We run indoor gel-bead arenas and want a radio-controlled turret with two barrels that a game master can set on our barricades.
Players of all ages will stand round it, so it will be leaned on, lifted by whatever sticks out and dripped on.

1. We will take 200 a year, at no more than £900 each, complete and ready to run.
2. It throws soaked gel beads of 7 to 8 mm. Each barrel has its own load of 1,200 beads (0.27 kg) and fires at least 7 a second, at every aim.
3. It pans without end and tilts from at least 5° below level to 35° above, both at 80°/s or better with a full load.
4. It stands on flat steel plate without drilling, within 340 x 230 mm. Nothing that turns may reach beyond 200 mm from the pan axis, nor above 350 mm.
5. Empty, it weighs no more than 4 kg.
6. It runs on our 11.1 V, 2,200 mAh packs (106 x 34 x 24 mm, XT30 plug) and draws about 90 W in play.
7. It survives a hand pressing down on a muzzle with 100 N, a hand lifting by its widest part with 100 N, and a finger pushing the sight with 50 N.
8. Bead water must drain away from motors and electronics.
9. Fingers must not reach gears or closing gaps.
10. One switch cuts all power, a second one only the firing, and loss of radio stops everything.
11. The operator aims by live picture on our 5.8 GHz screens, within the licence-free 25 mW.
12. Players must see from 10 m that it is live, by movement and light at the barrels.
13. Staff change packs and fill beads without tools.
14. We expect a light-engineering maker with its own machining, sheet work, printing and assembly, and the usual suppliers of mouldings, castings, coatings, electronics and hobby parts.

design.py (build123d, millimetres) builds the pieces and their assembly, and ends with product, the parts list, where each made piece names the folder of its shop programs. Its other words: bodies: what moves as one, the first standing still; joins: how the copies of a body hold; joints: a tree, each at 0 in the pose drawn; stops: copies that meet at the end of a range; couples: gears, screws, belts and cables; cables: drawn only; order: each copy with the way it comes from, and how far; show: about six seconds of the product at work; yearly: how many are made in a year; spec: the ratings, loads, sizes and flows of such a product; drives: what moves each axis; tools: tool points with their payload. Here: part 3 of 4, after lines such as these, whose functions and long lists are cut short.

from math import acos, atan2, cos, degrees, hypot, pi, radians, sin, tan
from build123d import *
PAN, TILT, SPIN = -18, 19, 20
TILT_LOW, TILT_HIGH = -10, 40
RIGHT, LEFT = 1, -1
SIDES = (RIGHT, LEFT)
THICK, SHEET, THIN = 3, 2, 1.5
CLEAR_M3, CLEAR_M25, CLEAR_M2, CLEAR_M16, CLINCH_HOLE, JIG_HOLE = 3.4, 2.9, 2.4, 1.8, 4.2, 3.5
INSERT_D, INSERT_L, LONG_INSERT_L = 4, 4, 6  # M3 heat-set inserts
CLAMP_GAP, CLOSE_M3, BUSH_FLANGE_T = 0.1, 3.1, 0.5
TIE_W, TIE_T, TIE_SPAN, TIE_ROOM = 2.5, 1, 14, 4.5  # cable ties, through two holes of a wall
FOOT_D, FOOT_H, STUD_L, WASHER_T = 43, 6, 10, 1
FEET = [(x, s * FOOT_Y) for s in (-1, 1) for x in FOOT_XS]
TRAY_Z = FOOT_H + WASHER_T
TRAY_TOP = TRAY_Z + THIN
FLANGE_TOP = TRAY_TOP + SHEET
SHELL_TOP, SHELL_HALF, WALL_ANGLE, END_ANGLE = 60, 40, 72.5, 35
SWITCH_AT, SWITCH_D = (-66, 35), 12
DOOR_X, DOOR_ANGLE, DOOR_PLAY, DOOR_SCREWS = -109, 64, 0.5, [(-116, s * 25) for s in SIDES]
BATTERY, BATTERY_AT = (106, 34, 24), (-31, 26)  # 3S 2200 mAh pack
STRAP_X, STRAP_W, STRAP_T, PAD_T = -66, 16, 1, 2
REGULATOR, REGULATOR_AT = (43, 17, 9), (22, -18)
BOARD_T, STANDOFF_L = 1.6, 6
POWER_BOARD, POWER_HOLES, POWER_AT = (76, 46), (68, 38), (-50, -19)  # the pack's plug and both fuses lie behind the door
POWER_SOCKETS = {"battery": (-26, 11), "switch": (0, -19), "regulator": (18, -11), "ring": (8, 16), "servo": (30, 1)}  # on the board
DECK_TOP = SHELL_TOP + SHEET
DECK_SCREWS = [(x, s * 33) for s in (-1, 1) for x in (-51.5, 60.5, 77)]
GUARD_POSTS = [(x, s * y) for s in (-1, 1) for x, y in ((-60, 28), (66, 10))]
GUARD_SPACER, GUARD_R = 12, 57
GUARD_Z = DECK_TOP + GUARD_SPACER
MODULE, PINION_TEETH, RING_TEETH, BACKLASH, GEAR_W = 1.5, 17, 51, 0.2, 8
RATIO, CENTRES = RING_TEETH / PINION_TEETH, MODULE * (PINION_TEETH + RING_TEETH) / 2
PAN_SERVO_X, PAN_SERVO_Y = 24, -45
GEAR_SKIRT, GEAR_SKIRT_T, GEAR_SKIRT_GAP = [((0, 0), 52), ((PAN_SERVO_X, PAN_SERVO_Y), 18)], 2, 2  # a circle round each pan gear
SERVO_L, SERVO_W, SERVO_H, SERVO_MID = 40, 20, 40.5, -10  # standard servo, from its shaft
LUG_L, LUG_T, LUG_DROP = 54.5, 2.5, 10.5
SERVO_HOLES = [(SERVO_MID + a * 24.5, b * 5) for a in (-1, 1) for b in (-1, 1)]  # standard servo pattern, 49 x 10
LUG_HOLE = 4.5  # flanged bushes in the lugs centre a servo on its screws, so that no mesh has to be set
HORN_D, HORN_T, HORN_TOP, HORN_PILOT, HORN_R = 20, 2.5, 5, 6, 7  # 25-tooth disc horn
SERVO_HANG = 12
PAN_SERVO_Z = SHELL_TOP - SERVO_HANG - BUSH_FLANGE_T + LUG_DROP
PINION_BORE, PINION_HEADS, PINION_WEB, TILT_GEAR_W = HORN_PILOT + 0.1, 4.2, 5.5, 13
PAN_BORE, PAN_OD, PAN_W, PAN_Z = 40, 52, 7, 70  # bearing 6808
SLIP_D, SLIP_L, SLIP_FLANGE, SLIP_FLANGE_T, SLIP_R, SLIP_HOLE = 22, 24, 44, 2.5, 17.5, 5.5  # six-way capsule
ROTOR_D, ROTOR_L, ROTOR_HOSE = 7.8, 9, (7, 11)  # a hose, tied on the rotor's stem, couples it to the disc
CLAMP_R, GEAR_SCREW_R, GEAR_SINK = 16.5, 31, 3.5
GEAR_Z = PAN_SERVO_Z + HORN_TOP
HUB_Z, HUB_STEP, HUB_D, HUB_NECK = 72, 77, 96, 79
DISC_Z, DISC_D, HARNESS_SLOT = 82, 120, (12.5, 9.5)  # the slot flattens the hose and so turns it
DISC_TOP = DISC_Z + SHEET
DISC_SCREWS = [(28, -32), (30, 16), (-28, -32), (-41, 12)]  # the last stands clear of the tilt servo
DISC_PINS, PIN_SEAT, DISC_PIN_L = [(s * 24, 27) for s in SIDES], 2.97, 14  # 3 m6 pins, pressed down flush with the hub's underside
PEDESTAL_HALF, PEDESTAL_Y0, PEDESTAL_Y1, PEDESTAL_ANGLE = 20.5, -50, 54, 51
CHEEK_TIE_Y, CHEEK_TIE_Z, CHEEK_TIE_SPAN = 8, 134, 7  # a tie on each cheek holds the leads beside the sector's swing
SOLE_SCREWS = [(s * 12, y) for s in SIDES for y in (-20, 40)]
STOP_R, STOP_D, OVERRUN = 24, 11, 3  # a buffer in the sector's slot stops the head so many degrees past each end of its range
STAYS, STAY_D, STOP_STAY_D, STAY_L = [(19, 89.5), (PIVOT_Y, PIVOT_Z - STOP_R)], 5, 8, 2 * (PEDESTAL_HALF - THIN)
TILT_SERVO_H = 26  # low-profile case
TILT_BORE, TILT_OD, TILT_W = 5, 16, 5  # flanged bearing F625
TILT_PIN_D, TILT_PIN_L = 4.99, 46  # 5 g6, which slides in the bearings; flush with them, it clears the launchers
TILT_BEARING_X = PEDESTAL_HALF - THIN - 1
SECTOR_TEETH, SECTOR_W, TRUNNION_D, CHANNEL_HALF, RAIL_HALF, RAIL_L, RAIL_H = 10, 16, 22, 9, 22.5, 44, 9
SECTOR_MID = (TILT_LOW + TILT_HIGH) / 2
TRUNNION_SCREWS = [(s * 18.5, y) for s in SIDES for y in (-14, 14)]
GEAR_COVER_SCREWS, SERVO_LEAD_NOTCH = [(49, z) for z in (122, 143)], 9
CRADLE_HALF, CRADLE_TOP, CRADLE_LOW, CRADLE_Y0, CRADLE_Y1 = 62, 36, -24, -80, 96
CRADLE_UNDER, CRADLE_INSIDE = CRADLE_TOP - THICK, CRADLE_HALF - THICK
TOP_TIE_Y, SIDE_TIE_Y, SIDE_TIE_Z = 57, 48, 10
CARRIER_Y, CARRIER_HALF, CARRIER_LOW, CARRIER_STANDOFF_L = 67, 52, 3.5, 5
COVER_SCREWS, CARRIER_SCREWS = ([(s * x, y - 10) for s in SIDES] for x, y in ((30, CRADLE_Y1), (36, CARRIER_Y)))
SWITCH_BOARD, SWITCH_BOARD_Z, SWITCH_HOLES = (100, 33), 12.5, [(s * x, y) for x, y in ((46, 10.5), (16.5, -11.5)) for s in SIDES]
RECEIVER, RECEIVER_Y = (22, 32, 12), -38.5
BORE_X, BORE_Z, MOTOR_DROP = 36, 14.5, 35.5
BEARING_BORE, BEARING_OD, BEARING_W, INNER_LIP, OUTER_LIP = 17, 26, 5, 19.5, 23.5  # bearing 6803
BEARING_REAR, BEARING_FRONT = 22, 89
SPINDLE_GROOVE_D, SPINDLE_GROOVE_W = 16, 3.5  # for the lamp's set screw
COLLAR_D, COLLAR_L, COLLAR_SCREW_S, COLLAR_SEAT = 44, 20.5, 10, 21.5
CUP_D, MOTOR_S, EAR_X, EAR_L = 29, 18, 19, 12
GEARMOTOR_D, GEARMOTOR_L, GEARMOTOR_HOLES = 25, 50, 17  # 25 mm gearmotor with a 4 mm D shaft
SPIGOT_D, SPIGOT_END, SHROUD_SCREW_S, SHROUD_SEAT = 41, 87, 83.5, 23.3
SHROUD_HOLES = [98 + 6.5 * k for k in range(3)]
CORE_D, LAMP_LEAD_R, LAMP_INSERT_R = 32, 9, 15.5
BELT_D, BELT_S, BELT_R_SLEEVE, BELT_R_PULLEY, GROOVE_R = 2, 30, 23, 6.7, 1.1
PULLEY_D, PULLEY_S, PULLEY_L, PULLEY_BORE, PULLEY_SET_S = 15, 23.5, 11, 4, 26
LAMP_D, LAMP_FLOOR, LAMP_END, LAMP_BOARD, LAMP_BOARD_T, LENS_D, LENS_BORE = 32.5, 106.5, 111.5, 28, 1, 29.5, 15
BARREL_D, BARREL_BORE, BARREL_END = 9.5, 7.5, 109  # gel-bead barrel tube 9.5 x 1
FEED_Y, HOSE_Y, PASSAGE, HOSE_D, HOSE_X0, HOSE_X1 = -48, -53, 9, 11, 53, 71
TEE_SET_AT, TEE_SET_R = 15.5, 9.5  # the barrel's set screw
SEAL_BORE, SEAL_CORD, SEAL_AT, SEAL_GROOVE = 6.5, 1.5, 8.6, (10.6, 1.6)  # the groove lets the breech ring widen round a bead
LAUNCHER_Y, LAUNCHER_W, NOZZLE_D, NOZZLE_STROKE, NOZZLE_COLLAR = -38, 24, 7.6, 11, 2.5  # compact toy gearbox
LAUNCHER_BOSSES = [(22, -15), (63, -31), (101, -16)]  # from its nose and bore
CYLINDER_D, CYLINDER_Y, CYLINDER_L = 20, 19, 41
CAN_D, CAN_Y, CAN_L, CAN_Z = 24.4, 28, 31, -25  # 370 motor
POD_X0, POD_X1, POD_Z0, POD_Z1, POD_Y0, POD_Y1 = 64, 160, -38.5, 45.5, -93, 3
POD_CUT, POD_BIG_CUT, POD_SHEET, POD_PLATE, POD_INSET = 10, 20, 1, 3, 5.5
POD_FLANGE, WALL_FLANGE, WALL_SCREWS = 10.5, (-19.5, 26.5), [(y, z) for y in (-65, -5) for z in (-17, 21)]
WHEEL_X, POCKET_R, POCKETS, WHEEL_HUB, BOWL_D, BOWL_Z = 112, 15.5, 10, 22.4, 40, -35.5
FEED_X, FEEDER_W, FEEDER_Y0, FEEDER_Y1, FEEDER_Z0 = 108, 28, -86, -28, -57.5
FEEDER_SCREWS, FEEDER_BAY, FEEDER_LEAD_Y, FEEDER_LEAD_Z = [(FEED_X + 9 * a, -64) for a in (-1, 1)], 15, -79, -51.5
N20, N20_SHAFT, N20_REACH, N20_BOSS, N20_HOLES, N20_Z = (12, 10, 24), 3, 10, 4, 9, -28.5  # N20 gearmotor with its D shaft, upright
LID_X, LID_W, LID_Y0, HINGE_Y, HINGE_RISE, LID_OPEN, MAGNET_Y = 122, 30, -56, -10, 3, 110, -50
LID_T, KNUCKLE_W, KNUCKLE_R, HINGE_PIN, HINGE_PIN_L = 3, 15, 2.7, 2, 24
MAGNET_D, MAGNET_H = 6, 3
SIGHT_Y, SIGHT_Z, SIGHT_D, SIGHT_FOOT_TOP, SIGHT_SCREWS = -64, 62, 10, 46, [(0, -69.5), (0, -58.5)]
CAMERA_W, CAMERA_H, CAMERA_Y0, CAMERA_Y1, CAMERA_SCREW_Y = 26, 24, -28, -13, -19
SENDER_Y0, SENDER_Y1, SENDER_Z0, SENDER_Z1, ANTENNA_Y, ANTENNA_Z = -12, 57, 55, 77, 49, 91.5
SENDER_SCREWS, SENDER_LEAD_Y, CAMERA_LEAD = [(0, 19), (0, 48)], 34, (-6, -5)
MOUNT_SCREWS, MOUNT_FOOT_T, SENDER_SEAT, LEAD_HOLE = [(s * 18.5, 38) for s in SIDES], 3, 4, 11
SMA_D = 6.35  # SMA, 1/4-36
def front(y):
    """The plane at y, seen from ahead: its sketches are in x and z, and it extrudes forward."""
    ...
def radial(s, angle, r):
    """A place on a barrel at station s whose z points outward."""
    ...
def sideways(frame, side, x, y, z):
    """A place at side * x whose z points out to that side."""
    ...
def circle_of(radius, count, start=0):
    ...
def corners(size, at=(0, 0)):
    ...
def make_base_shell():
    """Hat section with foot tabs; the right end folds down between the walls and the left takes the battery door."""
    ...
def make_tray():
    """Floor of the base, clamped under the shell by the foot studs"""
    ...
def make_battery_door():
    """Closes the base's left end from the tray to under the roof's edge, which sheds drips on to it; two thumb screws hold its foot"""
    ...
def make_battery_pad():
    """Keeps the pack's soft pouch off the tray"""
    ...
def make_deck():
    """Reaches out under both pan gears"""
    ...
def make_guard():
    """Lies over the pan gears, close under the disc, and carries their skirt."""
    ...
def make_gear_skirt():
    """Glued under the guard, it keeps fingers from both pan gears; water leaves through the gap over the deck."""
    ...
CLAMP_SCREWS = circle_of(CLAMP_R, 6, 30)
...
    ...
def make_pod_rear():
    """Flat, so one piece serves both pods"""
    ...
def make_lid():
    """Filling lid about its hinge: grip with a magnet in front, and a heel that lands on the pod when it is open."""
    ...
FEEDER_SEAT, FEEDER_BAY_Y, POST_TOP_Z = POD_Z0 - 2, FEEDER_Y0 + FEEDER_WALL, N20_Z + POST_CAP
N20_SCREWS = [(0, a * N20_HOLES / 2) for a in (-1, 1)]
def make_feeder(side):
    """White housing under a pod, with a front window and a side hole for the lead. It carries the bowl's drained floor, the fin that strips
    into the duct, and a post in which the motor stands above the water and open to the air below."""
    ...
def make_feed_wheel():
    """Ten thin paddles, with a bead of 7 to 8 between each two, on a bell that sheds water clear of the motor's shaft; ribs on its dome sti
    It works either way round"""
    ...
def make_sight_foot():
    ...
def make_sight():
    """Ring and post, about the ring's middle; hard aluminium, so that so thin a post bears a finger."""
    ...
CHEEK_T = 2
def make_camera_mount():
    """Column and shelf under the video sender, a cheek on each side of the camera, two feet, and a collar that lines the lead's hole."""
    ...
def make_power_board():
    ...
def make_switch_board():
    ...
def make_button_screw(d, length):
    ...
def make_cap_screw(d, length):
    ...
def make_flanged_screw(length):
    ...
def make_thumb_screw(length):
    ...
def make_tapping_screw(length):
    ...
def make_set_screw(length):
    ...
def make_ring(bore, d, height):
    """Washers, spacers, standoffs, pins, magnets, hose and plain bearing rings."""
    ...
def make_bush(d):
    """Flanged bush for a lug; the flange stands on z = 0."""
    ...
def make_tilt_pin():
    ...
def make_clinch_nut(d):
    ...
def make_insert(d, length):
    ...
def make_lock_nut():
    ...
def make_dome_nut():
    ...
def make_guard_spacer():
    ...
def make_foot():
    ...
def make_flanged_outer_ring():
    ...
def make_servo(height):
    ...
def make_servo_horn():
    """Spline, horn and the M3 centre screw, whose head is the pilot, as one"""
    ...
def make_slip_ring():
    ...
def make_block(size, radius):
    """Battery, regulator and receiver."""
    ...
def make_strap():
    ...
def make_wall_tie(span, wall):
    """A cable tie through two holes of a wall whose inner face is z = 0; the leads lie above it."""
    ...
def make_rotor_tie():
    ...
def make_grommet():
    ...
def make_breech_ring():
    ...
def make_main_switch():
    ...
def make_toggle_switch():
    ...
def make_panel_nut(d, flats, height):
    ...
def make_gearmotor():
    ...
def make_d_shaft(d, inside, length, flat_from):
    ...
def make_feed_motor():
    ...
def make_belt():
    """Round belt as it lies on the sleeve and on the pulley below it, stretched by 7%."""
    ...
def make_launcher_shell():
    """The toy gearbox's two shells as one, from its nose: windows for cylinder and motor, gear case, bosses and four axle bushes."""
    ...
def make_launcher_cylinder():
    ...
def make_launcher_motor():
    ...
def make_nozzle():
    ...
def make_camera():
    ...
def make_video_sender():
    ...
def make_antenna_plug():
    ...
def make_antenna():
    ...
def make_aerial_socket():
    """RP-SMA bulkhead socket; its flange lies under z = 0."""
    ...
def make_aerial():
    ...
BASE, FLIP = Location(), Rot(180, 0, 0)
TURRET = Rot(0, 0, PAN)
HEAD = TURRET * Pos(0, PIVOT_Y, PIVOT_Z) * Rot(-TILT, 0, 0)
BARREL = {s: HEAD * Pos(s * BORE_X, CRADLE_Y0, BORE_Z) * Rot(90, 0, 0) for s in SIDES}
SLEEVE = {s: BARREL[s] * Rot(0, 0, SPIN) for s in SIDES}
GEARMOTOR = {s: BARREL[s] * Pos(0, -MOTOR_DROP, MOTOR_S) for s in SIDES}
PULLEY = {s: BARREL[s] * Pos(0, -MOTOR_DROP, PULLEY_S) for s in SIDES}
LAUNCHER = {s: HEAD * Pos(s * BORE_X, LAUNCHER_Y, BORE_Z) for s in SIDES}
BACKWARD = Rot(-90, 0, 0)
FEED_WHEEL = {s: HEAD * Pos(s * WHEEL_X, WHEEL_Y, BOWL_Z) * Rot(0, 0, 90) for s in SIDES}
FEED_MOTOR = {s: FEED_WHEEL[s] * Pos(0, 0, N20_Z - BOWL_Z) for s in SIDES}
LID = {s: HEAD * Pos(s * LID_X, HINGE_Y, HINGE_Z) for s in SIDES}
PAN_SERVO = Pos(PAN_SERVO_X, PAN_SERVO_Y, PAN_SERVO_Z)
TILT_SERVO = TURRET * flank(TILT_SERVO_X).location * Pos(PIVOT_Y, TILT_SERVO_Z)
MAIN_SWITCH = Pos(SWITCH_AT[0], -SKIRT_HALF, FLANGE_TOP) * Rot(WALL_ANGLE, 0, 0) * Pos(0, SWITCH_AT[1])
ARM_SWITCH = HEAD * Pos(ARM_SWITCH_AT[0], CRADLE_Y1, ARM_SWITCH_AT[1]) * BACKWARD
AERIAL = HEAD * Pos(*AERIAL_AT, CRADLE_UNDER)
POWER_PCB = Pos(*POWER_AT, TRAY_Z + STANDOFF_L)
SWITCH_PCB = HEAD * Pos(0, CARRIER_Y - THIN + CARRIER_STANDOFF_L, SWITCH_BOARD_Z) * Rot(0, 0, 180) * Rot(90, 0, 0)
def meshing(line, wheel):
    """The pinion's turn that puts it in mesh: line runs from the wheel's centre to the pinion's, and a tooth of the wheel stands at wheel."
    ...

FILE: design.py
HORNS = [PAN_SERVO * meshing(degrees(atan2(PAN_SERVO_Y, PAN_SERVO_X)), PAN), TILT_SERVO * meshing(-90, SECTOR_MID + 180 / RING_TEETH - 90 - TILT)]


WALL_TIES = [HEAD * Pos(0, TOP_TIE_Y, CRADLE_UNDER) * FLIP, *[sideways(HEAD, -s, -CRADLE_INSIDE, SIDE_TIE_Y, SIDE_TIE_Z) for s in SIDES]]
POD_NUTS = [(-1, *p) for p in SHELL_FRONT_NUTS] + [(1, *p) for p in SHELL_REAR_NUTS]
WALL_NUTS = [(-1, *p) for p in WALL_FRONT_NUTS] + [(1, *p) for p in WALL_REAR_NUTS]


def pod_end(side, end, x, z, depth):
    """A place so deep inside a pod's front (-1) or rear (1) end whose z points inward."""
    return HEAD * Pos(side * x, (POD_Y0 if end < 0 else POD_Y1) - end * depth, z) * Rot(90 * end, 0, 0)


def spot(frame, *point):
    return [round(v, 3) for v in (frame * Pos(*point)).position]


def way(frame, *direction):
    return [round(v, 6) for v in (frame * Pos(*direction)).position - frame.position]


if __name__ == "__main__":
    button = {length: make_button_screw(3, length) for length in (6, 8, 10, 20)}
    cap = {length: make_cap_screw(3, length) for length in (8, 12, 20)}
    small_cap = {length: make_cap_screw(2, length) for length in (6, 8)}
    motor_screw, flanged_screw, thumb_screw = make_cap_screw(1.6, 3), make_flanged_screw(8), make_thumb_screw(6)
    tapping, small_insert = make_tapping_screw(9.5), make_insert(2, 3)
    set_screw = {length: make_set_screw(length) for length in (5, 8)}
    clinch, standoff, magnet = make_clinch_nut(3), make_ring(3, CLINCH_HOLE, STANDOFF_L), make_ring(0, MAGNET_D, MAGNET_H)
    pod_screw, pod_nut = make_button_screw(2.5, 6), make_clinch_nut(2.5)
    horn, insert, long_insert = make_servo_horn(), make_insert(3, INSERT_L), make_insert(3, LONG_INSERT_L)
    servo_bush, flange_sleeve = make_bush(LUG_HOLE), make_bush(SLIP_HOLE)
    wall_tie, cheek_tie = make_wall_tie(TIE_SPAN, THICK), make_wall_tie(CHEEK_TIE_SPAN, THIN)
    grommet, breech_ring, short_standoff = make_grommet(), make_breech_ring(), make_ring(3, CLINCH_HOLE, CARRIER_STANDOFF_L)
    foot, washer, dome_nut, guard_spacer = make_foot(), make_ring(5.3, 10, WASHER_T), make_dome_nut(), make_guard_spacer()
    servo_standoff, disc_pin = make_ring(3, CLINCH_HOLE, SERVO_HANG + SHEET), make_ring(0, 3, DISC_PIN_L)
    tilt_inner, tilt_outer = make_ring(TILT_BORE, 7.6, TILT_W), make_flanged_outer_ring()
    inner_ring, outer_ring = make_ring(BEARING_BORE, 19.9, BEARING_W), make_ring(20.4, BEARING_OD, BEARING_W)
    spindle, sleeve, shroud, core, lamp = make_spindle(), make_sleeve(), make_shroud(), make_barrel_core(), make_lamp_housing()
    lamp_board, lens, inner_barrel, pulley, belt = make_lamp_board(), make_lens(), make_inner_barrel(), make_pulley(), make_belt()
    gearmotor, gearmotor_shaft, lock_nut = make_gearmotor(), make_d_shaft(PULLEY_BORE, 8, 12, 3), make_lock_nut()
    tee, hose = make_feed_tee(), make_ring(PASSAGE, HOSE_D, HOSE_X1 - HOSE_X0 - 0.5)
    spacer = make_ring(CLOSE_M3, CLINCH_HOLE, CRADLE_HALF - BORE_X - LAUNCHER_W / 2)
    launcher, cylinder, can, nozzle = make_launcher_shell(), make_launcher_cylinder(), make_launcher_motor(), make_nozzle()
    pod_rear, hatch_frame, lid, hinge_pin = make_pod_rear(), make_hatch_frame(), make_lid(), make_ring(0, HINGE_PIN, HINGE_PIN_L)
    feed_motor, feed_shaft, feed_wheel = make_feed_motor(), make_d_shaft(N20_SHAFT, 6, N20_REACH, 2), make_feed_wheel()
    pan_holes = [(PAN_SERVO_X + x, PAN_SERVO_Y + y) for x, y in SERVO_HOLES]
    assembly = Compound(children=[
        BASE * make_base_shell(),  # Base shell-1
        *[Pos(x, y, SHELL_TOP - SHEET) * FLIP * clinch for x, y in DECK_SCREWS + GUARD_POSTS],  # Shell nut
        Pos(0, 0, TRAY_Z) * make_tray(),  # Tray-1
        *[Pos(x, y) * foot for x, y in FEET],  # Foot
        *[Pos(x, y, FOOT_H) * washer for x, y in FEET],  # Foot washer
        *[Pos(x, y, FLANGE_TOP) * dome_nut for x, y in FEET],  # Dome nut
        *[Pos(x, y, TRAY_Z) * FLIP * clinch for x, y in DOOR_SCREWS],  # Door nut
        BASE * make_battery_door(),  # Battery door-1
        *[Pos(x, y, TRAY_TOP + THIN) * thumb_screw for x, y in DOOR_SCREWS],  # Door screw
        Pos(*BATTERY_AT, TRAY_TOP) * make_battery_pad(),  # Battery pad-1
        Pos(*BATTERY_AT, TRAY_TOP + PAD_T) * make_block(BATTERY, 3),  # Battery-1
        Pos(STRAP_X, BATTERY_AT[1], TRAY_TOP) * make_strap(),  # Battery strap-1
        Pos(*REGULATOR_AT, TRAY_TOP) * make_block(REGULATOR, 2),  # Regulator-1
        *[Pos(x, y, TRAY_Z) * standoff for x, y in corners(POWER_HOLES, POWER_AT)],  # Tray standoff
        POWER_PCB * make_power_board(),  # Power board-1
        *[POWER_PCB * Pos(x, y, BOARD_T) * button[6] for x, y in corners(POWER_HOLES)],  # Power board screw
        MAIN_SWITCH * make_main_switch(),  # Main switch-1
        MAIN_SWITCH * Pos(0, 0, -2) * make_ring(0, 7, 4.5),  # Main switch button-1
        MAIN_SWITCH * Pos(0, 0, -SHEET) * FLIP * make_panel_nut(SWITCH_D, 14, 2.5),  # Main switch nut-1
        Pos(0, 0, SHELL_TOP) * make_deck(),  # Deck-1
        *[Pos(x, y, DECK_TOP) * button[6] for x, y in DECK_SCREWS],  # Deck screw
        *[Pos(x, y, DECK_TOP) * guard_spacer for x, y in GUARD_POSTS],  # Guard spacer
        Pos(0, 0, GUARD_Z) * make_guard(),  # Guard-1
        Pos(0, 0, DECK_TOP + GEAR_SKIRT_GAP) * make_gear_skirt(),  # Gear skirt-1
        *[Pos(x, y, GUARD_Z + SHEET) * button[6] for x, y in GUARD_POSTS],  # Guard screw
        *[Pos(x, y, DECK_TOP) * FLIP * servo_standoff for x, y in pan_holes],  # Servo standoff
        PAN_SERVO * make_servo(SERVO_H),  # Pan servo-1
        HORNS[0] * horn,  # Pan servo horn-1
        *[Pos(x, y, PAN_SERVO_Z - LUG_DROP) * servo_bush for x, y in pan_holes],  # Pan servo bush
        *[Pos(x, y, PAN_SERVO_Z - LUG_DROP - LUG_T) * FLIP * flanged_screw for x, y in pan_holes],  # Pan servo screw
        HORNS[0] * Pos(0, 0, HORN_TOP) * make_pinion(GEAR_W),  # Pinion-1
        HORNS[1] * Pos(0, 0, HORN_TOP) * make_pinion(TILT_GEAR_W),  # Tilt pinion-1
        *[place * Pos(x, y, HORN_TOP + PINION_WEB) * small_cap[8] for place in HORNS for x, y in circle_of(HORN_R, 4)],  # Pinion screw
        Pos(0, 0, DECK_TOP) * make_pan_post(),  # Pan post-1
        Pos(0, 0, SHELL_TOP) * make_slip_ring(),  # Slip ring-1
        TURRET * Pos(0, 0, SHELL_TOP - 18) * make_ring(0, ROTOR_D, 18 + ROTOR_L),  # Slip ring rotor-1
        TURRET * Pos(0, 0, SHELL_TOP + 1) * make_ring(*ROTOR_HOSE, DISC_TOP + 2 - SHELL_TOP),  # Rotor hose-1
        TURRET * Pos(0, 0, SHELL_TOP + 4) * make_rotor_tie(),  # Rotor tie-1
        *[Pos(x, y, SHELL_TOP - SLIP_FLANGE_T) * FLIP * flange_sleeve for x, y in circle_of(SLIP_R, 3)],  # Post sleeve
        *[Pos(x, y, SHELL_TOP - SLIP_FLANGE_T - BUSH_FLANGE_T) * FLIP * button[10] for x, y in circle_of(SLIP_R, 3)],  # Post screw
        Pos(0, 0, PAN_Z) * make_ring(PAN_BORE, 43.5, PAN_W),  # Pan bearing inner-1
        Pos(0, 0, PAN_Z) * make_ring(44, PAN_OD, PAN_W),  # Pan bearing outer-1
        Pos(0, 0, PAN_Z + PAN_W) * make_clamp_ring(),  # Clamp ring-1
        *[Pos(x, y, PAN_Z + PAN_W + SHEET) * button[8] for x, y in CLAMP_SCREWS],  # Clamp screw
        TURRET * Pos(0, 0, HUB_Z) * make_turntable_hub(),  # Turntable hub-1
        TURRET * Pos(0, 0, GEAR_Z) * make_ring_gear(),  # Ring gear-1
        *[TURRET * Pos(x, y, GEAR_Z + GEAR_SINK) * FLIP * cap[12] for x, y in circle_of(GEAR_SCREW_R, 4)],  # Ring gear screw
        TURRET * Pos(0, 0, DISC_Z) * make_disc(),  # Disc-1
        *[TURRET * Pos(x, y, HUB_Z) * disc_pin for x, y in DISC_PINS],  # Disc pin
        *[TURRET * Pos(x, y, DISC_TOP) * cap[8] for x, y in DISC_SCREWS],  # Disc screw
        TURRET * make_pedestal(),  # Pedestal-1
        *[sideways(TURRET, RIGHT, 2 * THIN - PEDESTAL_HALF, y, z) * clinch for y, z in RETURN_SCREWS],  # Return nut
        TURRET * make_left_cheek(),  # Left cheek-1
        *[sideways(TURRET, LEFT, PEDESTAL_HALF, y, z) * button[6] for y, z in RETURN_SCREWS],  # Return screw
        *[TURRET * Pos(x, y, DISC_TOP + THIN) * clinch for x, y in SOLE_SCREWS],  # Sole nut
        *[TURRET * Pos(x, y, DISC_Z) * FLIP * button[6] for x, y in SOLE_SCREWS],  # Sole screw
        sideways(TURRET, RIGHT, THIN - PEDESTAL_HALF, *STAYS[0]) * make_ring(3, STAY_D, STAY_L),  # Stay-1
        sideways(TURRET, RIGHT, THIN - PEDESTAL_HALF, *STAYS[1]) * make_ring(3, STOP_STAY_D, STAY_L),  # Stop stay-1
        sideways(TURRET, RIGHT, -SECTOR_W / 2 - 2, *STAYS[1]) * make_ring(STOP_STAY_D, STOP_D, SECTOR_W + 4),  # Stop buffer-1
        *[sideways(TURRET, s, PEDESTAL_HALF, y, z) * button[8] for y, z in STAYS for s in SIDES],  # Stay screw
        *[sideways(TURRET, RIGHT, THIN - PEDESTAL_HALF, y, z) * clinch for y, z in TILT_SERVO_HOLES],  # Cheek nut
        TILT_SERVO * make_servo(TILT_SERVO_H),  # Tilt servo-1
        HORNS[1] * horn,  # Tilt servo horn-1
        *[sideways(TURRET, LEFT, PEDESTAL_HALF + LUG_T, y, z) * servo_bush for y, z in TILT_SERVO_HOLES],  # Tilt servo bush
        *[sideways(TURRET, LEFT, PEDESTAL_HALF + LUG_T + BUSH_FLANGE_T, y, z) * button[6] for y, z in TILT_SERVO_HOLES],  # Tilt servo screw
        *[sideways(HEAD, s, TILT_BEARING_X, 0, 0) * tilt_inner for s in SIDES],  # Tilt bearing inner
        *[sideways(HEAD, s, TILT_BEARING_X, 0, 0) * tilt_outer for s in SIDES],  # Tilt bearing outer
        *[sideways(TURRET, -s, THIN - PEDESTAL_HALF, CHEEK_TIE_Y, CHEEK_TIE_Z) * Rot(0, 0, 90) * cheek_tie for s in SIDES],  # Cheek tie
        TURRET * make_gear_cover(),  # Gear cover-1
        *[sideways(TURRET, s, PEDESTAL_HALF, y, z) * button[10] for s in SIDES for y, z in GEAR_COVER_SCREWS],  # Gear cover screw
        sideways(HEAD, RIGHT, TILT_BEARING_X + TILT_W, 0, 0) * make_tilt_pin(),  # Tilt pin-1
        HEAD * make_trunnion(),  # Trunnion-1
        HEAD * Pos(0, 0, TRUNNION_D / 2) * insert,  # Trunnion insert-1
        HEAD * Pos(0, 0, TILT_PIN_D / 2 + 8) * set_screw[8],  # Trunnion set screw-1
        *[HEAD * Pos(x, y, CRADLE_UNDER) * long_insert for x, y in TRUNNION_SCREWS],  # Rail insert
        HEAD * make_cradle(),  # Cradle-1
        *[HEAD * Pos(x, y, CRADLE_TOP) * button[8] for x, y in TRUNNION_SCREWS],  # Trunnion screw
        *[sideways(HEAD, -s, -CRADLE_INSIDE, y, z) * clinch for s in SIDES for y, z in WALL_SCREWS],  # Cradle nut
        *[HEAD * Pos(x, y, CRADLE_UNDER) * FLIP * clinch for x, y in MOUNT_SCREWS],  # Mount nut
        *[place * wall_tie for place in WALL_TIES],  # Lead tie
        *[BARREL[s] * Rot(0, 0, 45 - 45 * s) * spindle for s in SIDES],  # Spindle
        *[BARREL[s] * Pos(x, y, -THICK) * FLIP * cap[8] for s in SIDES for x, y in SPINDLE_SCREWS],  # Spindle screw
        BARREL[RIGHT] * make_barrel_mount(RIGHT),  # Right barrel mount-1
        BARREL[LEFT] * make_barrel_mount(LEFT),  # Left barrel mount-1
        *[BARREL[s] * radial(COLLAR_SCREW_S, a, COLLAR_SEAT) * cap[12] for s in SIDES for a in (90, 90 - 90 * s)],  # Collar screw
        *[BARREL[s] * Pos(s * EAR_X, -MOTOR_DROP, EAR_L) * cap[20] for s in SIDES],  # Ear screw
        *[BARREL[s] * Pos(s * EAR_X, -MOTOR_DROP, -THICK) * FLIP * lock_nut for s in SIDES],  # Ear nut
        *[GEARMOTOR[s] * gearmotor for s in SIDES],  # Spin motor
        *[GEARMOTOR[s] * gearmotor_shaft for s in SIDES],  # Spin motor shaft
        *[GEARMOTOR[s] * Pos(a * GEARMOTOR_HOLES / 2, 0, COLLAR_L - MOTOR_S) * button[6] for s in SIDES for a in (-1, 1)],  # Spin motor screw
        *[PULLEY[s] * pulley for s in SIDES],  # Pulley

        *[PULLEY[s] * radial(PULLEY_SET, 0, PULLEY_BORE / 2 - 0.5 + 5) * set_screw[5] for s in SIDES],  # Pulley set screw
        *[BARREL[s] * Pos(0, 0, BELT_S) * belt for s in SIDES],  # Belt
        *[BARREL[s] * Pos(0, 0, at) * inner_ring for s in SIDES for at in (BEARING_REAR, BEARING_FRONT)],  # Sleeve bearing inner
        *[BARREL[s] * Pos(0, 0, at) * outer_ring for s in SIDES for at in (BEARING_REAR, BEARING_FRONT)],  # Sleeve bearing outer
        *[SLEEVE[s] * sleeve for s in SIDES],  # Sleeve
        *[SLEEVE[s] * radial(SHROUD_SCREW_S, a, SPIGOT_D / 2 - 0.3) * small_insert for s in SIDES for a in SHROUD_SCREW_ANGLES],  # Sleeve insert
        *[SLEEVE[s] * shroud for s in SIDES],  # Shroud
        *[SLEEVE[s] * radial(SHROUD_SCREW_S, a, SHROUD_SEAT) * small_cap[6] for s in SIDES for a in SHROUD_SCREW_ANGLES],  # Shroud screw
        *[BARREL[s] * core for s in SIDES],  # Barrel core
        *[BARREL[s] * lamp for s in SIDES],  # Lamp housing
        *[BARREL[s] * radial(SHROUD_HOLES[0], SPIN, LAMP_INSERT_R) * insert for s in SIDES],  # Lamp insert
        *[BARREL[s] * radial(SHROUD_HOLES[0], SPIN, SPINDLE_GROOVE_D / 2 + 8) * set_screw[8] for s in SIDES],  # Lamp set screw
        *[BARREL[s] * Pos(0, 0, LAMP_FLOOR) * lamp_board for s in SIDES],  # Lamp board
        *[BARREL[s] * Pos(0, 0, LAMP_END - SHEET) * lens for s in SIDES],  # Lens
        *[BARREL[s] * inner_barrel for s in SIDES],  # Inner barrel
        *[HEAD * Pos(s * BORE_X, FEED_Y, BORE_Z) * Rot(0, 90 - 90 * s, 0) * tee for s in SIDES],  # Feed tee
        *[HEAD * Pos(s * BORE_X, FEED_Y - SEAL_AT, BORE_Z) * BACKWARD * breech_ring for s in SIDES],  # Breech ring
        *[HEAD * Pos(s * BORE_X, FEED_Y - TEE_SET_AT, BORE_Z + TEE_SET_R) * insert for s in SIDES],  # Tee insert
        *[HEAD * Pos(s * BORE_X, FEED_Y - TEE_SET_AT, BORE_Z + BARREL_D / 2 + 5) * set_screw[5] for s in SIDES],  # Barrel set screw
        *[sideways(HEAD, s, CRADLE_HALF, y, z) * button[10] for s in SIDES for y, z in TEE_SCREWS],  # Tee screw
        *[sideways(HEAD, s, HOSE_X0, HOSE_Y, BORE_Z) * hose for s in SIDES],  # Feed hose
        *[LAUNCHER[s] * launcher for s in SIDES],  # Launcher
        *[LAUNCHER[s] * Pos(0, CYLINDER_Y) * BACKWARD * cylinder for s in SIDES],  # Launcher cylinder
        *[LAUNCHER[s] * Pos(0, CAN_Y, CAN_Z) * BACKWARD * can for s in SIDES],  # Launcher motor
        *[LAUNCHER[s] * BACKWARD * nozzle for s in SIDES],  # Launcher nozzle
        *[sideways(HEAD, s, BORE_X + LAUNCHER_W / 2, y, z) * spacer for s in SIDES for y, z in LAUNCHER_SCREWS],  # Launcher spacer
        *[sideways(HEAD, s, CRADLE_HALF, y, z) * button[20] for s in SIDES for y, z in LAUNCHER_SCREWS],  # Launcher screw
        HEAD * make_pod_wall(RIGHT),  # Right pod wall-1
        HEAD * make_pod_wall(LEFT),  # Left pod wall-1
        *[pod_end(s, end, x, z, THIN) * pod_nut for s in SIDES for end, x, z in WALL_NUTS],  # Wall nut
        *[sideways(HEAD, s, CRADLE_HALF + THIN, y, z) * button[6] for s in SIDES for y, z in WALL_SCREWS],  # Wall screw
        HEAD * make_pod_shell(RIGHT),  # Right pod shell-1
        HEAD * make_pod_shell(LEFT),  # Left pod shell-1
        *[pod_end(s, end, x, z, POD_SHEET) * pod_nut for s in SIDES for end, x, z in POD_NUTS],  # Pod nut
        HEAD * make_hopper_floor(RIGHT),  # Right hopper floor-1
        HEAD * make_hopper_floor(LEFT),  # Left hopper floor-1
        *[HEAD * Pos(s * LID_X, 0, POD_Z1) * hatch_frame for s in SIDES],  # Hatch frame
        HEAD * make_pod_front(RIGHT),  # Right pod front-1
        HEAD * make_pod_front(LEFT),  # Left pod front-1
        *[HEAD * Pos(s * x, POD_Y0 - POD_PLATE, z) * Rot(90, 0, 0) * pod_screw for s in SIDES for x, z in POD_FRONT_SCREWS],  # Pod front screw
        *[HEAD * Pos(0, POD_Y1 + SHEET / 2) * Rot(0, 0, 90 - 90 * s) * front(SHEET / 2).location * pod_rear for s in SIDES],  # Pod rear
        *[HEAD * Pos(s * x, POD_Y1 + SHEET, z) * BACKWARD * pod_screw for s in SIDES for x, z in POD_REAR_SCREWS],  # Pod rear screw
        *[LID[s] * lid for s in SIDES],  # Lid
        *[sideways(LID[s], RIGHT, -HINGE_PIN_L / 2, 0, 0) * hinge_pin for s in SIDES],  # Hinge pin
        *[HEAD * Pos(s * LID_X, MAGNET_Y, POD_Z1) * magnet for s in SIDES],  # Lid magnet
        *[HEAD * Pos(s * LID_X, MAGNET_Y, POD_Z1 - MAGNET_H) * magnet for s in SIDES],  # Pod magnet
        HEAD * make_feeder(RIGHT),  # Right feeder-1
        HEAD * make_feeder(LEFT),  # Left feeder-1
        *[HEAD * Pos(s * x, y, FEEDER_SEAT) * FLIP * tapping for s in SIDES for x, y in FEEDER_SCREWS],  # Feeder screw
        *[sideways(HEAD, s, FEED_X - FEEDER_W / 2, FEEDER_LEAD_Y, FEEDER_LEAD_Z) * grommet for s in SIDES],  # Grommet
        *[FEED_MOTOR[s] * feed_motor for s in SIDES],  # Feed motor
        *[FEED_MOTOR[s] * feed_shaft for s in SIDES],  # Feed motor shaft
        *[HEAD * Pos(s * WHEEL_X + x, WHEEL_Y + y, POST_TOP_Z) * motor_screw for s in SIDES for x, y in N20_SCREWS],  # Feed motor screw
        *[FEED_WHEEL[s] * feed_wheel for s in SIDES],  # Feed wheel
        HEAD * make_sight_foot(),  # Sight foot-1
        HEAD * front(SIGHT_Y + SHEET / 2).location * Pos(0, SIGHT_Z) * make_sight(),  # Sight-1
        *[HEAD * Pos(x, y, CRADLE_UNDER) * FLIP * button[10] for x, y in SIGHT_SCREWS],  # Sight screw
        HEAD * make_camera_mount(),  # Camera mount-1
        *[HEAD * Pos(x, y, CRADLE_TOP + MOUNT_FOOT_T) * button[8] for x, y in MOUNT_SCREWS],  # Mount screw
        HEAD * Pos(0, 0, SIGHT_Z) * make_camera(),  # Camera-1
        *[sideways(HEAD, s, CAMERA_W / 2 + CHEEK_T, CAMERA_SCREW_Y, SIGHT_Z) * small_cap[6] for s in SIDES],  # Camera screw
        HEAD * make_video_sender(),  # Video sender-1
        *[HEAD * Pos(x, y, SENDER_Z0 - SENDER_SEAT) * FLIP * button[8] for x, y in SENDER_SCREWS],  # Sender screw
        HEAD * Pos(0, ANTENNA_Y, SENDER_Z1) * make_antenna_plug(),  # Antenna plug-1
        HEAD * Pos(0, ANTENNA_Y, ANTENNA_Z) * make_antenna(),  # Antenna-1
        HEAD * Pos(0, RECEIVER_Y, CRADLE_UNDER) * FLIP * make_block(RECEIVER, 2),  # Receiver-1
        AERIAL * make_aerial_socket(),  # Aerial socket-1
        AERIAL * Pos(0, 0, THICK) * make_panel_nut(SMA_D, 8, 2),  # Aerial nut-1
        AERIAL * Pos(0, 0, 6) * make_aerial(),  # Aerial-1
        HEAD * make_rear_cover(),  # Rear cover-1
        *[HEAD * Pos(x, y, CRADLE_UNDER - THIN) * FLIP * clinch for x, y in COVER_SCREWS],  # Cover nut
        *[HEAD * Pos(x, y, CRADLE_TOP) * button[6] for x, y in COVER_SCREWS],  # Cover screw
        HEAD * make_board_carrier(),  # Board carrier-1
        *[HEAD * Pos(x, y, CRADLE_UNDER - THIN) * FLIP * clinch for x, y in CARRIER_SCREWS],  # Carrier nut
        *[HEAD * Pos(x, y, CRADLE_TOP) * button[6] for x, y in CARRIER_SCREWS],  # Carrier screw
        *[SWITCH_PCB * Pos(x, y, -CARRIER_STANDOFF_L) * short_standoff for x, y in SWITCH_HOLES],  # Carrier standoff
        SWITCH_PCB * make_switch_board(),  # Switch board-1
        *[SWITCH_PCB * Pos(x, y, BOARD_T) * button[6] for x, y in SWITCH_HOLES],  # Switch board screw
        ARM_SWITCH * make_toggle_switch(),  # Firing switch-1
        ARM_SWITCH * make_panel_nut(6, 8, 1.6),  # Firing switch nut-1
    ])


# ================================================================ product

def copies(name, count, first=1):
    return [f"{name}-{k}" for k in range(first, first + count)]


def of(side, name, count=1):
    """The copies of a piece that belong to one side."""
    return copies(name, count, 1 if side == RIGHT else count + 1)


def one(side, name):
    return of(side, name)[0]


def hand(side, name):
    return f"{'Right' if side == RIGHT else 'Left'} {name}"


def both(name):
    return [hand(s, name) for s in SIDES]


def made(material, finish, *names):
    return {name: {"folder": name.lower().replace(" ", "_"), "material": material, "finish": finish} for name in names}


def bought(name, finish, grams, **more):
    return {"bought": name, "finish": finish, "grams": grams, **more}


def thread(male, d, pitch, start, end):
    return {"male": male, "d": d, "pitch": pitch, "from": list(start), "to": list(end)}


def standard(name, finish="stainless steel"):
    """Black screws are stainless too, since the beads are wet."""
    return {"bought": name, "finish": finish, **({"material": "stainless steel 304"} if finish == BLACK_STEEL else {})}


def put(names, frame=BASE, direction=(0, 0, 1), travel=30):
    return {"put": [names] if isinstance(names, str) else names, "from": way(frame, *direction), "travel": travel}


def lead(names, frame, *moves):
    return {"put": [names] if isinstance(names, str) else names, "path": [way(frame, *move) for move in moves]}


def group(name, first, *steps):
    return {"group": name, "steps": [{"put": [first] if isinstance(first, str) else first}, *steps]}


def hinge(name, on, moves, frame, axis=(0, 0, 1), **more):
    return {"name": name, "type": "hinge", "on": on, "moves": moves, "at": spot(frame, 0, 0, 0), "axis": way(frame, *axis), **more}


ABOVE, BELOW, AHEAD, BEHIND = (0, 0, 1), (0, 0, -1), (0, -1, 0), (0, 1, 0)
SHEET_ALU, BAR_ALU, NYLON, ACETAL = "aluminium 5052-H32", "aluminium 6061-T6", "PA12", "acetal (POM)"
BLACK_PAINT, WHITE_PAINT, BLACK, WHITE, BLACK_STEEL = "#202225 paint", "white paint", "#202225 plastic", "white plastic", "blackened steel"
PAN_SERVO_NAME = "standard servo 25 kg cm, continuous rotation, 6 V 2.5 A, with 25T disc horn"
TILT_SERVO_NAME = "low-profile servo 25 kg cm, 270 degrees, 6 V 2.5 A, with 25T disc horn"
SLIP_RING_NAME, MAIN_SWITCH_NAME = "capsule slip ring 22 mm, 6 x 10 A", "latching push switch 12 mm, 10 A"
GEARMOTOR_NAME, FEED_MOTOR_NAME = "gear motor 25GA-370 12 V 620 rpm 0.2 A", "gear motor N20 12 V 150 rpm 0.06 A"
LAUNCHER_NAME, ANTENNA_NAME = "compact gel-bead toy gearbox with 370 motor, 7.4 to 11.1 V 2.5 A", "stub antenna 5.8 GHz, right-angle SMA"
HORN_THREADS = [thread(False, 2, 0.4, (x, y, HORN_TOP), (x, y, HORN_TOP - HORN_T)) for x, y in circle_of(HORN_R, 4)]
PLASTIC_SCREW = bought("thread-forming screw for plastics 3 x 10, socket button head", BLACK_STEEL, 0.7, material="stainless steel 304",
                       threads=[thread(True, 3, -1.3, (0, 0, 0), (0, 0, -10))])
CABLE_TIE = bought("cable tie 2.5 x 100", BLACK, 0.2, material="PA6", flexible=True)
CHEEK = {RIGHT: "Pedestal-1", LEFT: "Left cheek-1"}
STAY_THREAD = [thread(False, 3, 0.5, (0, 0, 0), (0, 0, STAY_L))]

pieces = {
    **made(SHEET_ALU, BLACK_PAINT, "Base shell", "Tray", "Deck", "Guard", "Battery door", "Cradle", "Board carrier", "Rear cover", "Pod rear",
           *both("pod shell"), *both("pod wall")),
    **made(SHEET_ALU, WHITE_PAINT, "Disc", "Pedestal", "Left cheek"),
    **made(SHEET_ALU, "aluminium", "Clamp ring"),
    **made("aluminium 7075-T6", "black anodised aluminium", "Sight"),
    **made("acrylic", "clear", "Lens"),
    **made("foam", "black foam", "Battery pad"),
    **made(BAR_ALU, "aluminium", "Pan post", "Spindle", "Pulley"),
    **made(BAR_ALU, "black anodised aluminium", "Turntable hub", "Inner barrel", "Pinion", "Tilt pinion"),
    **made(ACETAL, BLACK, "Ring gear"),
    **made(NYLON, BLACK, "Gear skirt", "Trunnion", "Barrel core", "Lamp housing", "Lid", "Hatch frame", "Sight foot", "Camera mount", *both("pod front"),
           *both("barrel mount")),
    **made(NYLON, WHITE, "Sleeve", "Shroud", "Gear cover", "Feed tee", "Feed wheel", *both("hopper floor"), *both("feeder")),
    **made("FR4", BLACK, "Power board", "Switch board"),
    **made("FR4", "#12301c plastic", "Lamp board"),
    "Foot": bought("rubber-coated pot magnet 43 x 6 with M5 stud", "#303236 rubber", 30,
                   threads=[thread(True, 5, 0.8, (0, 0, FOOT_H), (0, 0, FOOT_H + STUD_L))]),
    "Battery": bought("lithium polymer battery pack 11.1 V 2200 mAh, three cells, with protection circuit and thermistor, 20 A, XT30 lead", BLACK, 175),
    "Battery strap": bought("hook-and-loop strap 16 x 200", "black fabric", 3, material="fabric", flexible=True),
    "Regulator": bought("step-down regulator 6.6 to 13 V in, 6 V 8 A out", "#8c1c1c plastic", 14),
    "Main switch": bought(MAIN_SWITCH_NAME, BLACK_STEEL, 9, threads=[thread(True, SWITCH_D, 0.75, (0, 0, 0), (0, 0, -10))]),
    "Main switch button": bought(MAIN_SWITCH_NAME, "#c0281e plastic", 0.5),
    "Main switch nut": bought("panel nut M12 x 0.75", "nickel", 1, material="brass", threads=[thread(False, SWITCH_D, 0.75, (0, 0, 0), (0, 0, 2.5))]),
    "Firing switch": bought("miniature toggle switch on-off, 6 A", "chrome", 4, threads=[thread(True, 6, 0.75, (0, 0, -THIN), (0, 0, 5))]),
    "Firing switch nut": bought("panel nut M6 x 0.75", "nickel", 0.35, material="brass", threads=[thread(False, 6, 0.75, (0, 0, 0), (0, 0, 1.6))]),
    "Rotor hose": bought("silicone hose 7 x 11", "black rubber", 1.6, material="silicone"),
    "Rotor tie": CABLE_TIE,
    "Lead tie": CABLE_TIE,
    "Cheek tie": CABLE_TIE,
    "Grommet": bought("grommet, bore 3.6, for a 5.5 hole in a 3 mm wall", "black rubber", 0.15, material="rubber EPDM"),
    "Breech ring": {**standard("ORING 6.5x1.5", "black rubber"), "material": "silicone"},  # 40 Shore A
    "Post sleeve": bought("flanged bush 3.1 x 5.5 x 2.5", "brass", 0.5, material="brass"),
    **dict.fromkeys(["Pan servo bush", "Tilt servo bush"], bought("flanged servo eyelet 3.1 x 4.5 x 2.5", "brass", 0.3, material="brass")),
    "Pan servo screw": bought("flanged button head screw M3 x 8", "stainless steel", 0.8, material="stainless steel 304",
                              threads=[thread(True, 3, 0.5, (0, 0, 0), (0, 0, -8))]),
    "Door screw": bought("flat knurled thumb screw M3 x 6", "stainless steel", 2.5, material="stainless steel 303",
                         threads=[thread(True, 3, 0.5, (0, 0, 0), (0, 0, -6))]),
    "Pan servo": bought(PAN_SERVO_NAME, "#303236 plastic", 60),
    "Pan servo horn": bought(PAN_SERVO_NAME, "#d0602a paint", 5, threads=HORN_THREADS),
    "Tilt servo": bought(TILT_SERVO_NAME, "#303236 plastic", 60),
    "Tilt servo horn": bought(TILT_SERVO_NAME, "#d0602a paint", 5, threads=HORN_THREADS),
    "Slip ring": bought(SLIP_RING_NAME, BLACK, 18),
    "Slip ring rotor": bought(SLIP_RING_NAME, BLACK, 5),
    "Pan bearing inner": bought("ball bearing 6808-2RS 40 x 52 x 7", "steel", 13, material="steel"),
    "Pan bearing outer": bought("ball bearing 6808-2RS 40 x 52 x 7", "steel", 20, material="steel"),
    "Tilt bearing inner": bought("flanged ball bearing F625ZZ 5 x 16 x 5, static rating 600 N or more", "steel", 1, material="steel"),
    "Tilt bearing outer": bought("flanged ball bearing F625ZZ 5 x 16 x 5, static rating 600 N or more", "steel", 4.5, material="steel"),
    "Sleeve bearing inner": standard("BEARING 6803"),
    "Sleeve bearing outer": standard("BEARING 6803"),
    "Spin motor": bought(GEARMOTOR_NAME, "zinc steel", 80, threads=[thread(False, 3, 0.5, (a * GEARMOTOR_HOLES / 2, 0, 0), (a * GEARMOTOR_HOLES / 2, 0, -5))
                                                                    for a in (-1, 1)]),
    "Spin motor shaft": bought(GEARMOTOR_NAME, "steel", 1.8),
    "Belt": bought("round belt 2 x 160, endless", "black rubber", 0.7, material="rubber NBR"),
    "Launcher": bought(LAUNCHER_NAME, "#e6e2cc plastic", 48, threads=[thread(False, 3, 0.5, (-LAUNCHER_W / 2, y, z), (LAUNCHER_W / 2, y, z))
                                                                      for y, z in LAUNCHER_BOSSES]),
    "Launcher cylinder": bought(LAUNCHER_NAME, "brass", 16),
    "Launcher motor": bought(LAUNCHER_NAME, "zinc steel", 52),
    "Launcher nozzle": bought(LAUNCHER_NAME, "#e6e2cc plastic", 1),
    "Launcher spacer": bought("self-clinching standoff, plain bore 3.1, 14 long", "zinc steel", 0.7, material="steel"),
    "Feed hose": bought("polyurethane hose 11 x 9", "clear", 0.7, material="TPU"),
    "Feed motor": bought(FEED_MOTOR_NAME, "brass", 9, threads=[thread(False, 1.6, 0.35, (y, x, 0), (y, x, -2)) for x, y in N20_SCREWS]),
    "Feed motor shaft": bought(FEED_MOTOR_NAME, "steel", 1),
    "Camera": bought("FPV camera 26 mm with M12 lens, 5 V 0.6 W", BLACK, 13,
                     threads=[thread(False, 2, 0.4, (s * CAMERA_W / 2, CAMERA_SCREW_Y, 0), (s * (CAMERA_W / 2 - 5), CAMERA_SCREW_Y, 0)) for s in SIDES]),
    "Video sender": bought("video transmitter 5.8 GHz 25 mW, 6 to 13 V 2 W, with filtered 5 V for the camera", "#303236 paint", 32,
                           threads=[thread(False, 3, 0.5, (x, y, SENDER_Z0), (x, y, SENDER_Z0 + 6)) for x, y in SENDER_SCREWS]
                           + [thread(True, SMA_D, 0.706, (0, ANTENNA_Y, SENDER_Z1), (0, ANTENNA_Y, SENDER_Z1 + 4.5))]),
    "Antenna plug": bought(ANTENNA_NAME, "gold", 2, threads=[thread(False, SMA_D, 0.706, (0, 0, 0), (0, 0, 5.5))]),
    "Antenna": bought(ANTENNA_NAME, BLACK, 3),
    "Receiver": bought("radio receiver 2.4 GHz, six channels of 3.3 V, with failsafe and coaxial socket, 6 V 0.3 W", BLACK, 7),
    "Aerial socket": bought("RP-SMA bulkhead socket with a coaxial lead of 150", "gold", 4, threads=[thread(True, SMA_D, 0.706, (0, 0, 0), (0, 0, 11))]),
    "Aerial nut": bought("panel nut 1/4-36", "gold", 0.4, material="brass", threads=[thread(False, SMA_D, 0.706, (0, 0, 0), (0, 0, 2))]),
    "Aerial": bought("stub aerial 2.4 GHz, RP-SMA", BLACK, 3, threads=[thread(False, SMA_D, 0.706, (0, 0, 0), (0, 0, 5))]),
    "Guard spacer": bought("hexagon spacer M3 x 12, male and female", BLACK_STEEL, 2.4, material="brass",
                           threads=[thread(True, 3, 0.5, (0, 0, 0), (0, 0, -6)), thread(False, 3, 0.5, (0, 0, GUARD_SPACER), (0, 0, GUARD_SPACER - 7))]),
    "Stay": bought("round spacer M3 x 38, 5 across, tapped through", "aluminium", 1.4, material="aluminium", threads=STAY_THREAD),
    "Stop stay": bought("round spacer M3 x 38, 8 across, tapped through", "stainless steel", 13.1, material="stainless steel 303", threads=STAY_THREAD),
    "Stop buffer": bought("silicone hose 8 x 11", "black rubber", 1, material="silicone"),
    "Servo standoff": standard("STANDOFF M3x14"),
    "Tilt pin": bought("plain pivot pin 5 g6 x 46, ground", "stainless steel", 7.2, material="stainless steel 303"),
    "Disc pin": standard("ISO2338 3x14", BLACK_STEEL),
    "Hinge pin": standard("ISO2338 2x24"),
    "Dome nut": standard("DIN1587 M5"),
    "Ear nut": standard("ISO10511 M3"),
    "Post screw": standard("ISO7380 M3x10"),
    "Launcher screw": standard("ISO7380 M3x20"),
    "Ear screw": standard("ISO4762 M3x20", BLACK_STEEL),
    "Pinion screw": standard("ISO4762 M2x8", BLACK_STEEL),
    "Camera screw": standard("ISO4762 M2x6", BLACK_STEEL),
    "Disc screw": standard("ISO4762 M3x8", BLACK_STEEL),
    "Shroud screw": standard("ISO4762 M2x6"),
    "Sleeve insert": standard("INSERT M2x3", "brass"),
    "Feeder screw": standard("TAPPING 2.2x9.5"),
    "Feed motor screw": standard("ISO4762 M1.6x3"),
    "Foot washer": standard("ISO7089 M5"),
    "Pulley set screw": standard("ISO4026 M3x5"),
    # Nylon, so that it strips before it dents the barrel's wall
    "Barrel set screw": bought("nylon set screw M3 x 5", WHITE, 0.04, material="PA6", threads=[thread(True, 3, 0.5, (0, 0, 0), (0, 0, -5))]),
    "Rail insert": standard("INSERT M3x6", "brass"),
    **dict.fromkeys(["Stay screw", "Trunnion screw", "Mount screw"], standard("ISO7380 M3x8", BLACK_STEEL)),
    **dict.fromkeys(["Clamp screw", "Sender screw"], standard("ISO7380 M3x8")),
    **dict.fromkeys(["Lamp set screw", "Trunnion set screw"], standard("ISO4026 M3x8")),
    **dict.fromkeys(["Shell nut", "Sole nut", "Cheek nut", "Cradle nut", "Mount nut", "Cover nut", "Carrier nut", "Return nut", "Door nut"],
                    standard("CLINCH M3")),
    **dict.fromkeys(["Pod nut", "Wall nut"], standard("CLINCH M2.5")),  # of the close-to-edge kind for thin sheet, which asks for 3.7 round it
    **dict.fromkeys(["Pod front screw", "Pod rear screw"], standard("ISO7380 M2.5x6", BLACK_STEEL)),
    **dict.fromkeys(["Trunnion insert", "Lamp insert", "Tee insert"], standard("INSERT M3x4", "brass")),
    **dict.fromkeys(["Spin motor screw", "Return screw"], standard("ISO7380 M3x6", BLACK_STEEL)),
    "Tray standoff": standard("STANDOFF M3x6"),
    "Carrier standoff": standard("STANDOFF M3x5"),
    **dict.fromkeys(["Lid magnet", "Pod magnet"], standard("MAGNET 6x3", "nickel")),
    **dict.fromkeys(["Power board screw", "Switch board screw", "Deck screw", "Guard screw", "Sole screw", "Tilt servo screw", "Cover screw", "Wall screw",
                     "Carrier screw"], standard("ISO7380 M3x6")),
    "Spindle screw": standard("ISO4762 M3x8"),
    **dict.fromkeys(["Ring gear screw", "Collar screw"], standard("ISO4762 M3x12", BLACK_STEEL)),
    **dict.fromkeys(["Tee screw", "Sight screw", "Gear cover screw"], PLASTIC_SCREW),
}

bodies = {
    "base": ["Base shell-1"],
    "pan pinion": ["Pan servo horn-1", "Pinion-1", *copies("Pinion screw", 4)],
    "turret": [*[f"{name}-1" for name in ("Turntable hub", "Pan bearing outer", "Ring gear", "Slip ring rotor", "Rotor hose", "Rotor tie", "Disc", "Pedestal",
                                          "Left cheek", "Stay", "Stop stay", "Stop buffer", "Gear cover", "Tilt servo")],
               *[c for name in ("Ring gear screw", "Disc screw", "Sole nut", "Sole screw", "Stay screw", "Cheek nut", "Tilt servo bush", "Tilt servo screw",
                               "Gear cover screw") for c in copies(name, 4)],
               *[c for name in ("Disc pin", "Tilt bearing outer", "Return nut", "Return screw", "Cheek tie") for c in copies(name, 2)]],
    "tilt pinion": ["Tilt servo horn-1", "Tilt pinion-1", *copies("Pinion screw", 4, 5)],
    "head": [*[f"{name}-1" for name in ("Cradle", "Trunnion", "Trunnion insert", "Trunnion set screw", "Tilt pin", "Sight foot", "Sight", "Camera mount",
                                        "Camera", "Video sender", "Antenna plug", "Antenna", "Receiver", "Aerial socket", "Aerial nut", "Aerial",
                                        "Board carrier", "Rear cover", "Switch board", "Firing switch", "Firing switch nut")],
             *[hand(s, f"{name}-1") for s in SIDES for name in ("barrel mount", "pod wall", "pod shell", "pod front", "hopper floor", "feeder")],
             *[c for name in ("Tilt bearing inner", "Spindle", "Ear screw", "Ear nut", "Spin motor", "Belt", "Barrel core", "Lamp housing", "Lamp insert",
                              "Lamp set screw", "Lamp board", "Lens", "Inner barrel", "Barrel set screw", "Feed tee", "Tee insert", "Breech ring",
                              "Feed hose", "Launcher", "Launcher cylinder", "Launcher motor", "Pod rear", "Hatch frame", "Hinge pin", "Pod magnet",
                              "Feed motor", "Grommet", "Sight screw", "Camera screw", "Sender screw", "Mount nut", "Mount screw", "Cover nut",
                              "Cover screw", "Carrier nut", "Carrier screw") for c in copies(name, 2)],
             *[c for name in ("Trunnion screw", "Rail insert", "Collar screw", "Spin motor screw", "Sleeve bearing inner", "Tee screw", "Feeder screw",
                              "Feed motor screw", "Carrier standoff", "Switch board screw") for c in copies(name, 4)],
             *[c for name in ("Spindle screw", "Cradle nut", "Wall screw", "Wall nut") for c in copies(name, 8)],
             *copies("Lead tie", 3), *copies("Launcher spacer", 6), *copies("Launcher screw", 6), *copies("Pod front screw", 2 * len(POD_FRONT_SCREWS)),
             *copies("Pod rear screw", 2 * len(POD_REAR_SCREWS)), *copies("Pod nut", 2 * len(POD_NUTS))],
}

# Every screw in a metal thread takes a removable thread-locker, which is no join
joins = [
    # Nuts and standoffs are clinched into the sheet, before it is coated
    *[[c, host, "press"] for name, count, host in (("Shell nut", 10, "Base shell-1"), ("Tray standoff", 4, "Tray-1"), ("Servo standoff", 4, "Deck-1"),
                                                   ("Return nut", 2, "Pedestal-1"), ("Cheek nut", 4, "Left cheek-1"), ("Cradle nut", 8, "Cradle-1"),
                                                   ("Mount nut", 2, "Cradle-1"), ("Launcher spacer", 6, "Cradle-1"), ("Cover nut", 2, "Rear cover-1"),
                                                   ("Carrier nut", 2, "Board carrier-1"), ("Carrier standoff", 4, "Board carrier-1"), ("Door nut", 2, "Tray-1"))
      for c in copies(name, count)],
    *[[c, host, "press"] for s in SIDES for name, count, host in (("Sole nut", 2, CHEEK[s]), ("Pod nut", len(POD_NUTS), hand(s, "pod shell-1")),
                                                                  ("Wall nut", len(WALL_NUTS), hand(s, "pod wall-1"))) for c in of(s, name, count)],
    # The knurled inserts are melted in
    *[[c, "Trunnion-1", "press"] for c in ("Trunnion insert-1", *copies("Rail insert", 4))],
    *[[c, one(s, host), "press"] for s in SIDES for name, count, host in (("Lamp insert", 1, "Lamp housing"), ("Tee insert", 1, "Feed tee"),
                                                                          ("Sleeve insert", 2, "Sleeve")) for c in of(s, name, count)],
    *[[c, host, "press"] for name, count, host in (("Disc pin", 2, "Turntable hub-1"), ("Pan servo bush", 4, "Pan servo-1"), ("Post sleeve", 3, "Slip ring-1"),
                                                   ("Tilt servo bush", 4, "Tilt servo-1"), ("Stop buffer", 1, "Stop stay-1")) for c in copies(name, count)],
    *[[one(s, "Tilt bearing outer"), CHEEK[s], "glue"] for s in SIDES],  # retaining compound; the flanges lie inside, shut in by the trunnion
    ["Sight-1", "Sight foot-1", "glue"], ["Battery pad-1", "Tray-1", "glue"], ["Gear skirt-1", "Guard-1", "glue"],
    ["Regulator-1", "Tray-1", "glue"], ["Receiver-1", "Cradle-1", "glue"],  # both stick on foam tape, which isn't drawn
    ["Battery strap-1", "Battery-1", "tie"], ["Battery strap-1", "Tray-1", "tie"],  # closed by hook and loop, and opened to change the pack
    ["Rotor hose-1", "Slip ring rotor-1", "press"], ["Rotor hose-1", "Disc-1", "press"],
    ["Rotor tie-1", "Rotor hose-1", "tie"], *[[c, "Cradle-1", "tie"] for c in copies("Lead tie", 3)],
    *[[one(s, "Cheek tie"), CHEEK[s], "tie"] for s in SIDES],
]

# A 25 kg cm servo stalls at 2.45 N m, bears a third of that for good and turns 360 degrees a second; the gears pass on 90%.
SERVO_DRIVE = {"rated": 2.2, "peak": 6.6, "speed": 120}
# The feed motor stalls at 0.12 N m. Its driver holds it to 70 mA, or 0.022 N m, which is 1.4 N on the beads: it waits on a full duct and crushes none.
# At 120 rpm the wheel offers 20 beads a second, twice what a launcher takes.
FEED_DRIVE = {"rated": 0.012, "peak": 0.022, "speed": 720}
joints = [
    hinge("pan", "base", "turret", Pos(0, 0, PAN_Z + PAN_W / 2)),
    hinge("pan pinion", "base", "pan pinion", PAN_SERVO),
    hinge("tilt", "turret", "head", HEAD, (-1, 0, 0), range=[TILT_LOW - TILT, TILT_HIGH - TILT]),
    hinge("tilt pinion", "turret", "tilt pinion", TILT_SERVO, BELOW),
]
couples = [{"follows": "pan pinion", "drive": "pan", "ratio": -RATIO, "between": ["Pinion-1", "Ring gear-1"]},
           {"follows": "tilt pinion", "drive": "tilt", "ratio": -RATIO, "between": ["Tilt pinion-1", "Trunnion-1"]}]
drives = [{"joint": "pan", "by": ["Pan servo-1", "Pan servo horn-1"], **SERVO_DRIVE},
          {"joint": "tilt", "by": ["Tilt servo-1", "Tilt servo horn-1"], **SERVO_DRIVE}]
stops = []

for s in SIDES:
    spin, drive, feed, shot, fill = (hand(s, name).lower() for name in ("spin", "pulley", "feed", "nozzle", "lid"))
    bodies[spin] = [one(s, "Sleeve"), one(s, "Shroud"), *of(s, "Sleeve bearing outer", 2), *of(s, "Sleeve insert", 2), *of(s, "Shroud screw", 2)]
    bodies[drive] = [one(s, "Spin motor shaft"), one(s, "Pulley"), one(s, "Pulley set screw")]
    bodies[feed] = [one(s, "Feed motor shaft"), one(s, "Feed wheel")]
    bodies[shot] = [one(s, "Launcher nozzle")]
    bodies[fill] = [one(s, "Lid"), one(s, "Lid magnet")]
    joins += [[of(s, "Sleeve bearing outer", 2)[0], one(s, "Sleeve"), "glue"], [of(s, "Sleeve bearing outer", 2)[1], one(s, "Shroud"), "glue"],
              [one(s, "Lens"), one(s, "Lamp housing"), "glue"], [one(s, "Lamp board"), one(s, "Lamp housing"), "glue"],
              [one(s, "Feed wheel"), one(s, "Feed motor shaft"), "glue"],
              [one(s, "Hinge pin"), one(s, "Hatch frame"), "glue"], [one(s, "Hatch frame"), hand(s, "pod shell-1"), "glue"],
              [one(s, "Lid magnet"), one(s, "Lid"), "glue"], [one(s, "Pod magnet"), one(s, "Hatch frame"), "glue"]]
    joints += [hinge(spin, "head", spin, BARREL[s] * Pos(0, 0, BELT_S)), hinge(drive, "head", drive, PULLEY[s]),
               hinge(feed, "head", feed, FEED_MOTOR[s], (0, 0, -s)),
               {**hinge(shot, "head", shot, LAUNCHER[s], BEHIND, range=[0, NOZZLE_STROKE]), "type": "slide"},
               hinge(fill, "head", fill, LID[s], (-1, 0, 0), range=[0, LID_OPEN], holds_by=[one(s, "Lid magnet"), one(s, "Pod magnet")])]
    couples.append({"follows": drive, "drive": spin, "between": [one(s, "Pulley"), one(s, "Sleeve")], "belt": one(s, "Belt")})
    drives += [{"joint": spin, "by": [one(s, "Spin motor"), one(s, "Spin motor shaft")], "rated": 0.04, "peak": 0.06, "speed": 1080},
               {"joint": feed, "by": [one(s, "Feed motor"), one(s, "Feed motor shaft")], **FEED_DRIVE},
               # The launcher's own motor draws the nozzle back once a shot, and its spring shuts it; it is no axis of the controller
               {"joint": shot, "by": [one(s, "Launcher"), one(s, "Launcher nozzle")], "rated": 5, "peak": 10, "speed": 400}]
    stops += [{"joint": shot, "at": 0, "between": [one(s, "Launcher nozzle"), one(s, "Launcher")]},
              {"joint": shot, "at": NOZZLE_STROKE, "between": [one(s, "Launcher nozzle"), one(s, "Launcher cylinder")]},
              {"joint": fill, "at": 0, "between": [one(s, "Lid"), hand(s, "pod shell-1")]},
              {"joint": fill, "at": LID_OPEN, "between": [one(s, "Lid"), hand(s, "pod shell-1")]}]


def route(d, colours, *legs):
    """Cores side by side through legs of (body, frame, points); they leave each point along the line between its neighbours."""
    bodies_at, points = zip(*[(body, Vector(spot(frame, *p))) for body, frame, places in legs for p in places])
    steps = [(b - a).normalized() for a, b in zip(points, points[1:])]
    ways = [(a + b).normalized() for a, b in zip(steps[:1] + steps, steps + steps[-1:])]
    aside = [min((Vector(way(legs[0][1], *axis)) for axis in ((1, 0, 0), BEHIND, ABOVE)), key=lambda v: round(abs(v.dot(ways[0])), 2))]
    for w in ways:
        aside.append((aside[-1] - w * aside[-1].dot(w)).normalized())
    return [{"d": d, "finish": f"{colour} rubber", "through": [[body, [round(v, 2) for v in p + n * d * (k - (len(colours) - 1) / 2)], [round(v, 4) for v in w]]
                                                              for body, p, n, w in zip(bodies_at, points, aside[1:], ways)]}
            for k, colour in enumerate(colours)]


def in_base(*points):
    return "base", BASE, points


def in_turret(*points):
    return "turret", TURRET, points


def in_head(*points, side=RIGHT):
    return "head", HEAD, [(side * x, y, z) for x, y, z in points]


def to_power(socket, across=0):
    """The last stretch, down into a socket of the power board."""
    x, y = POWER_SOCKETS[socket]
    return "base", POWER_PCB, [(x + across, y, BOARD_T + 10), (x + across, y, BOARD_T)]
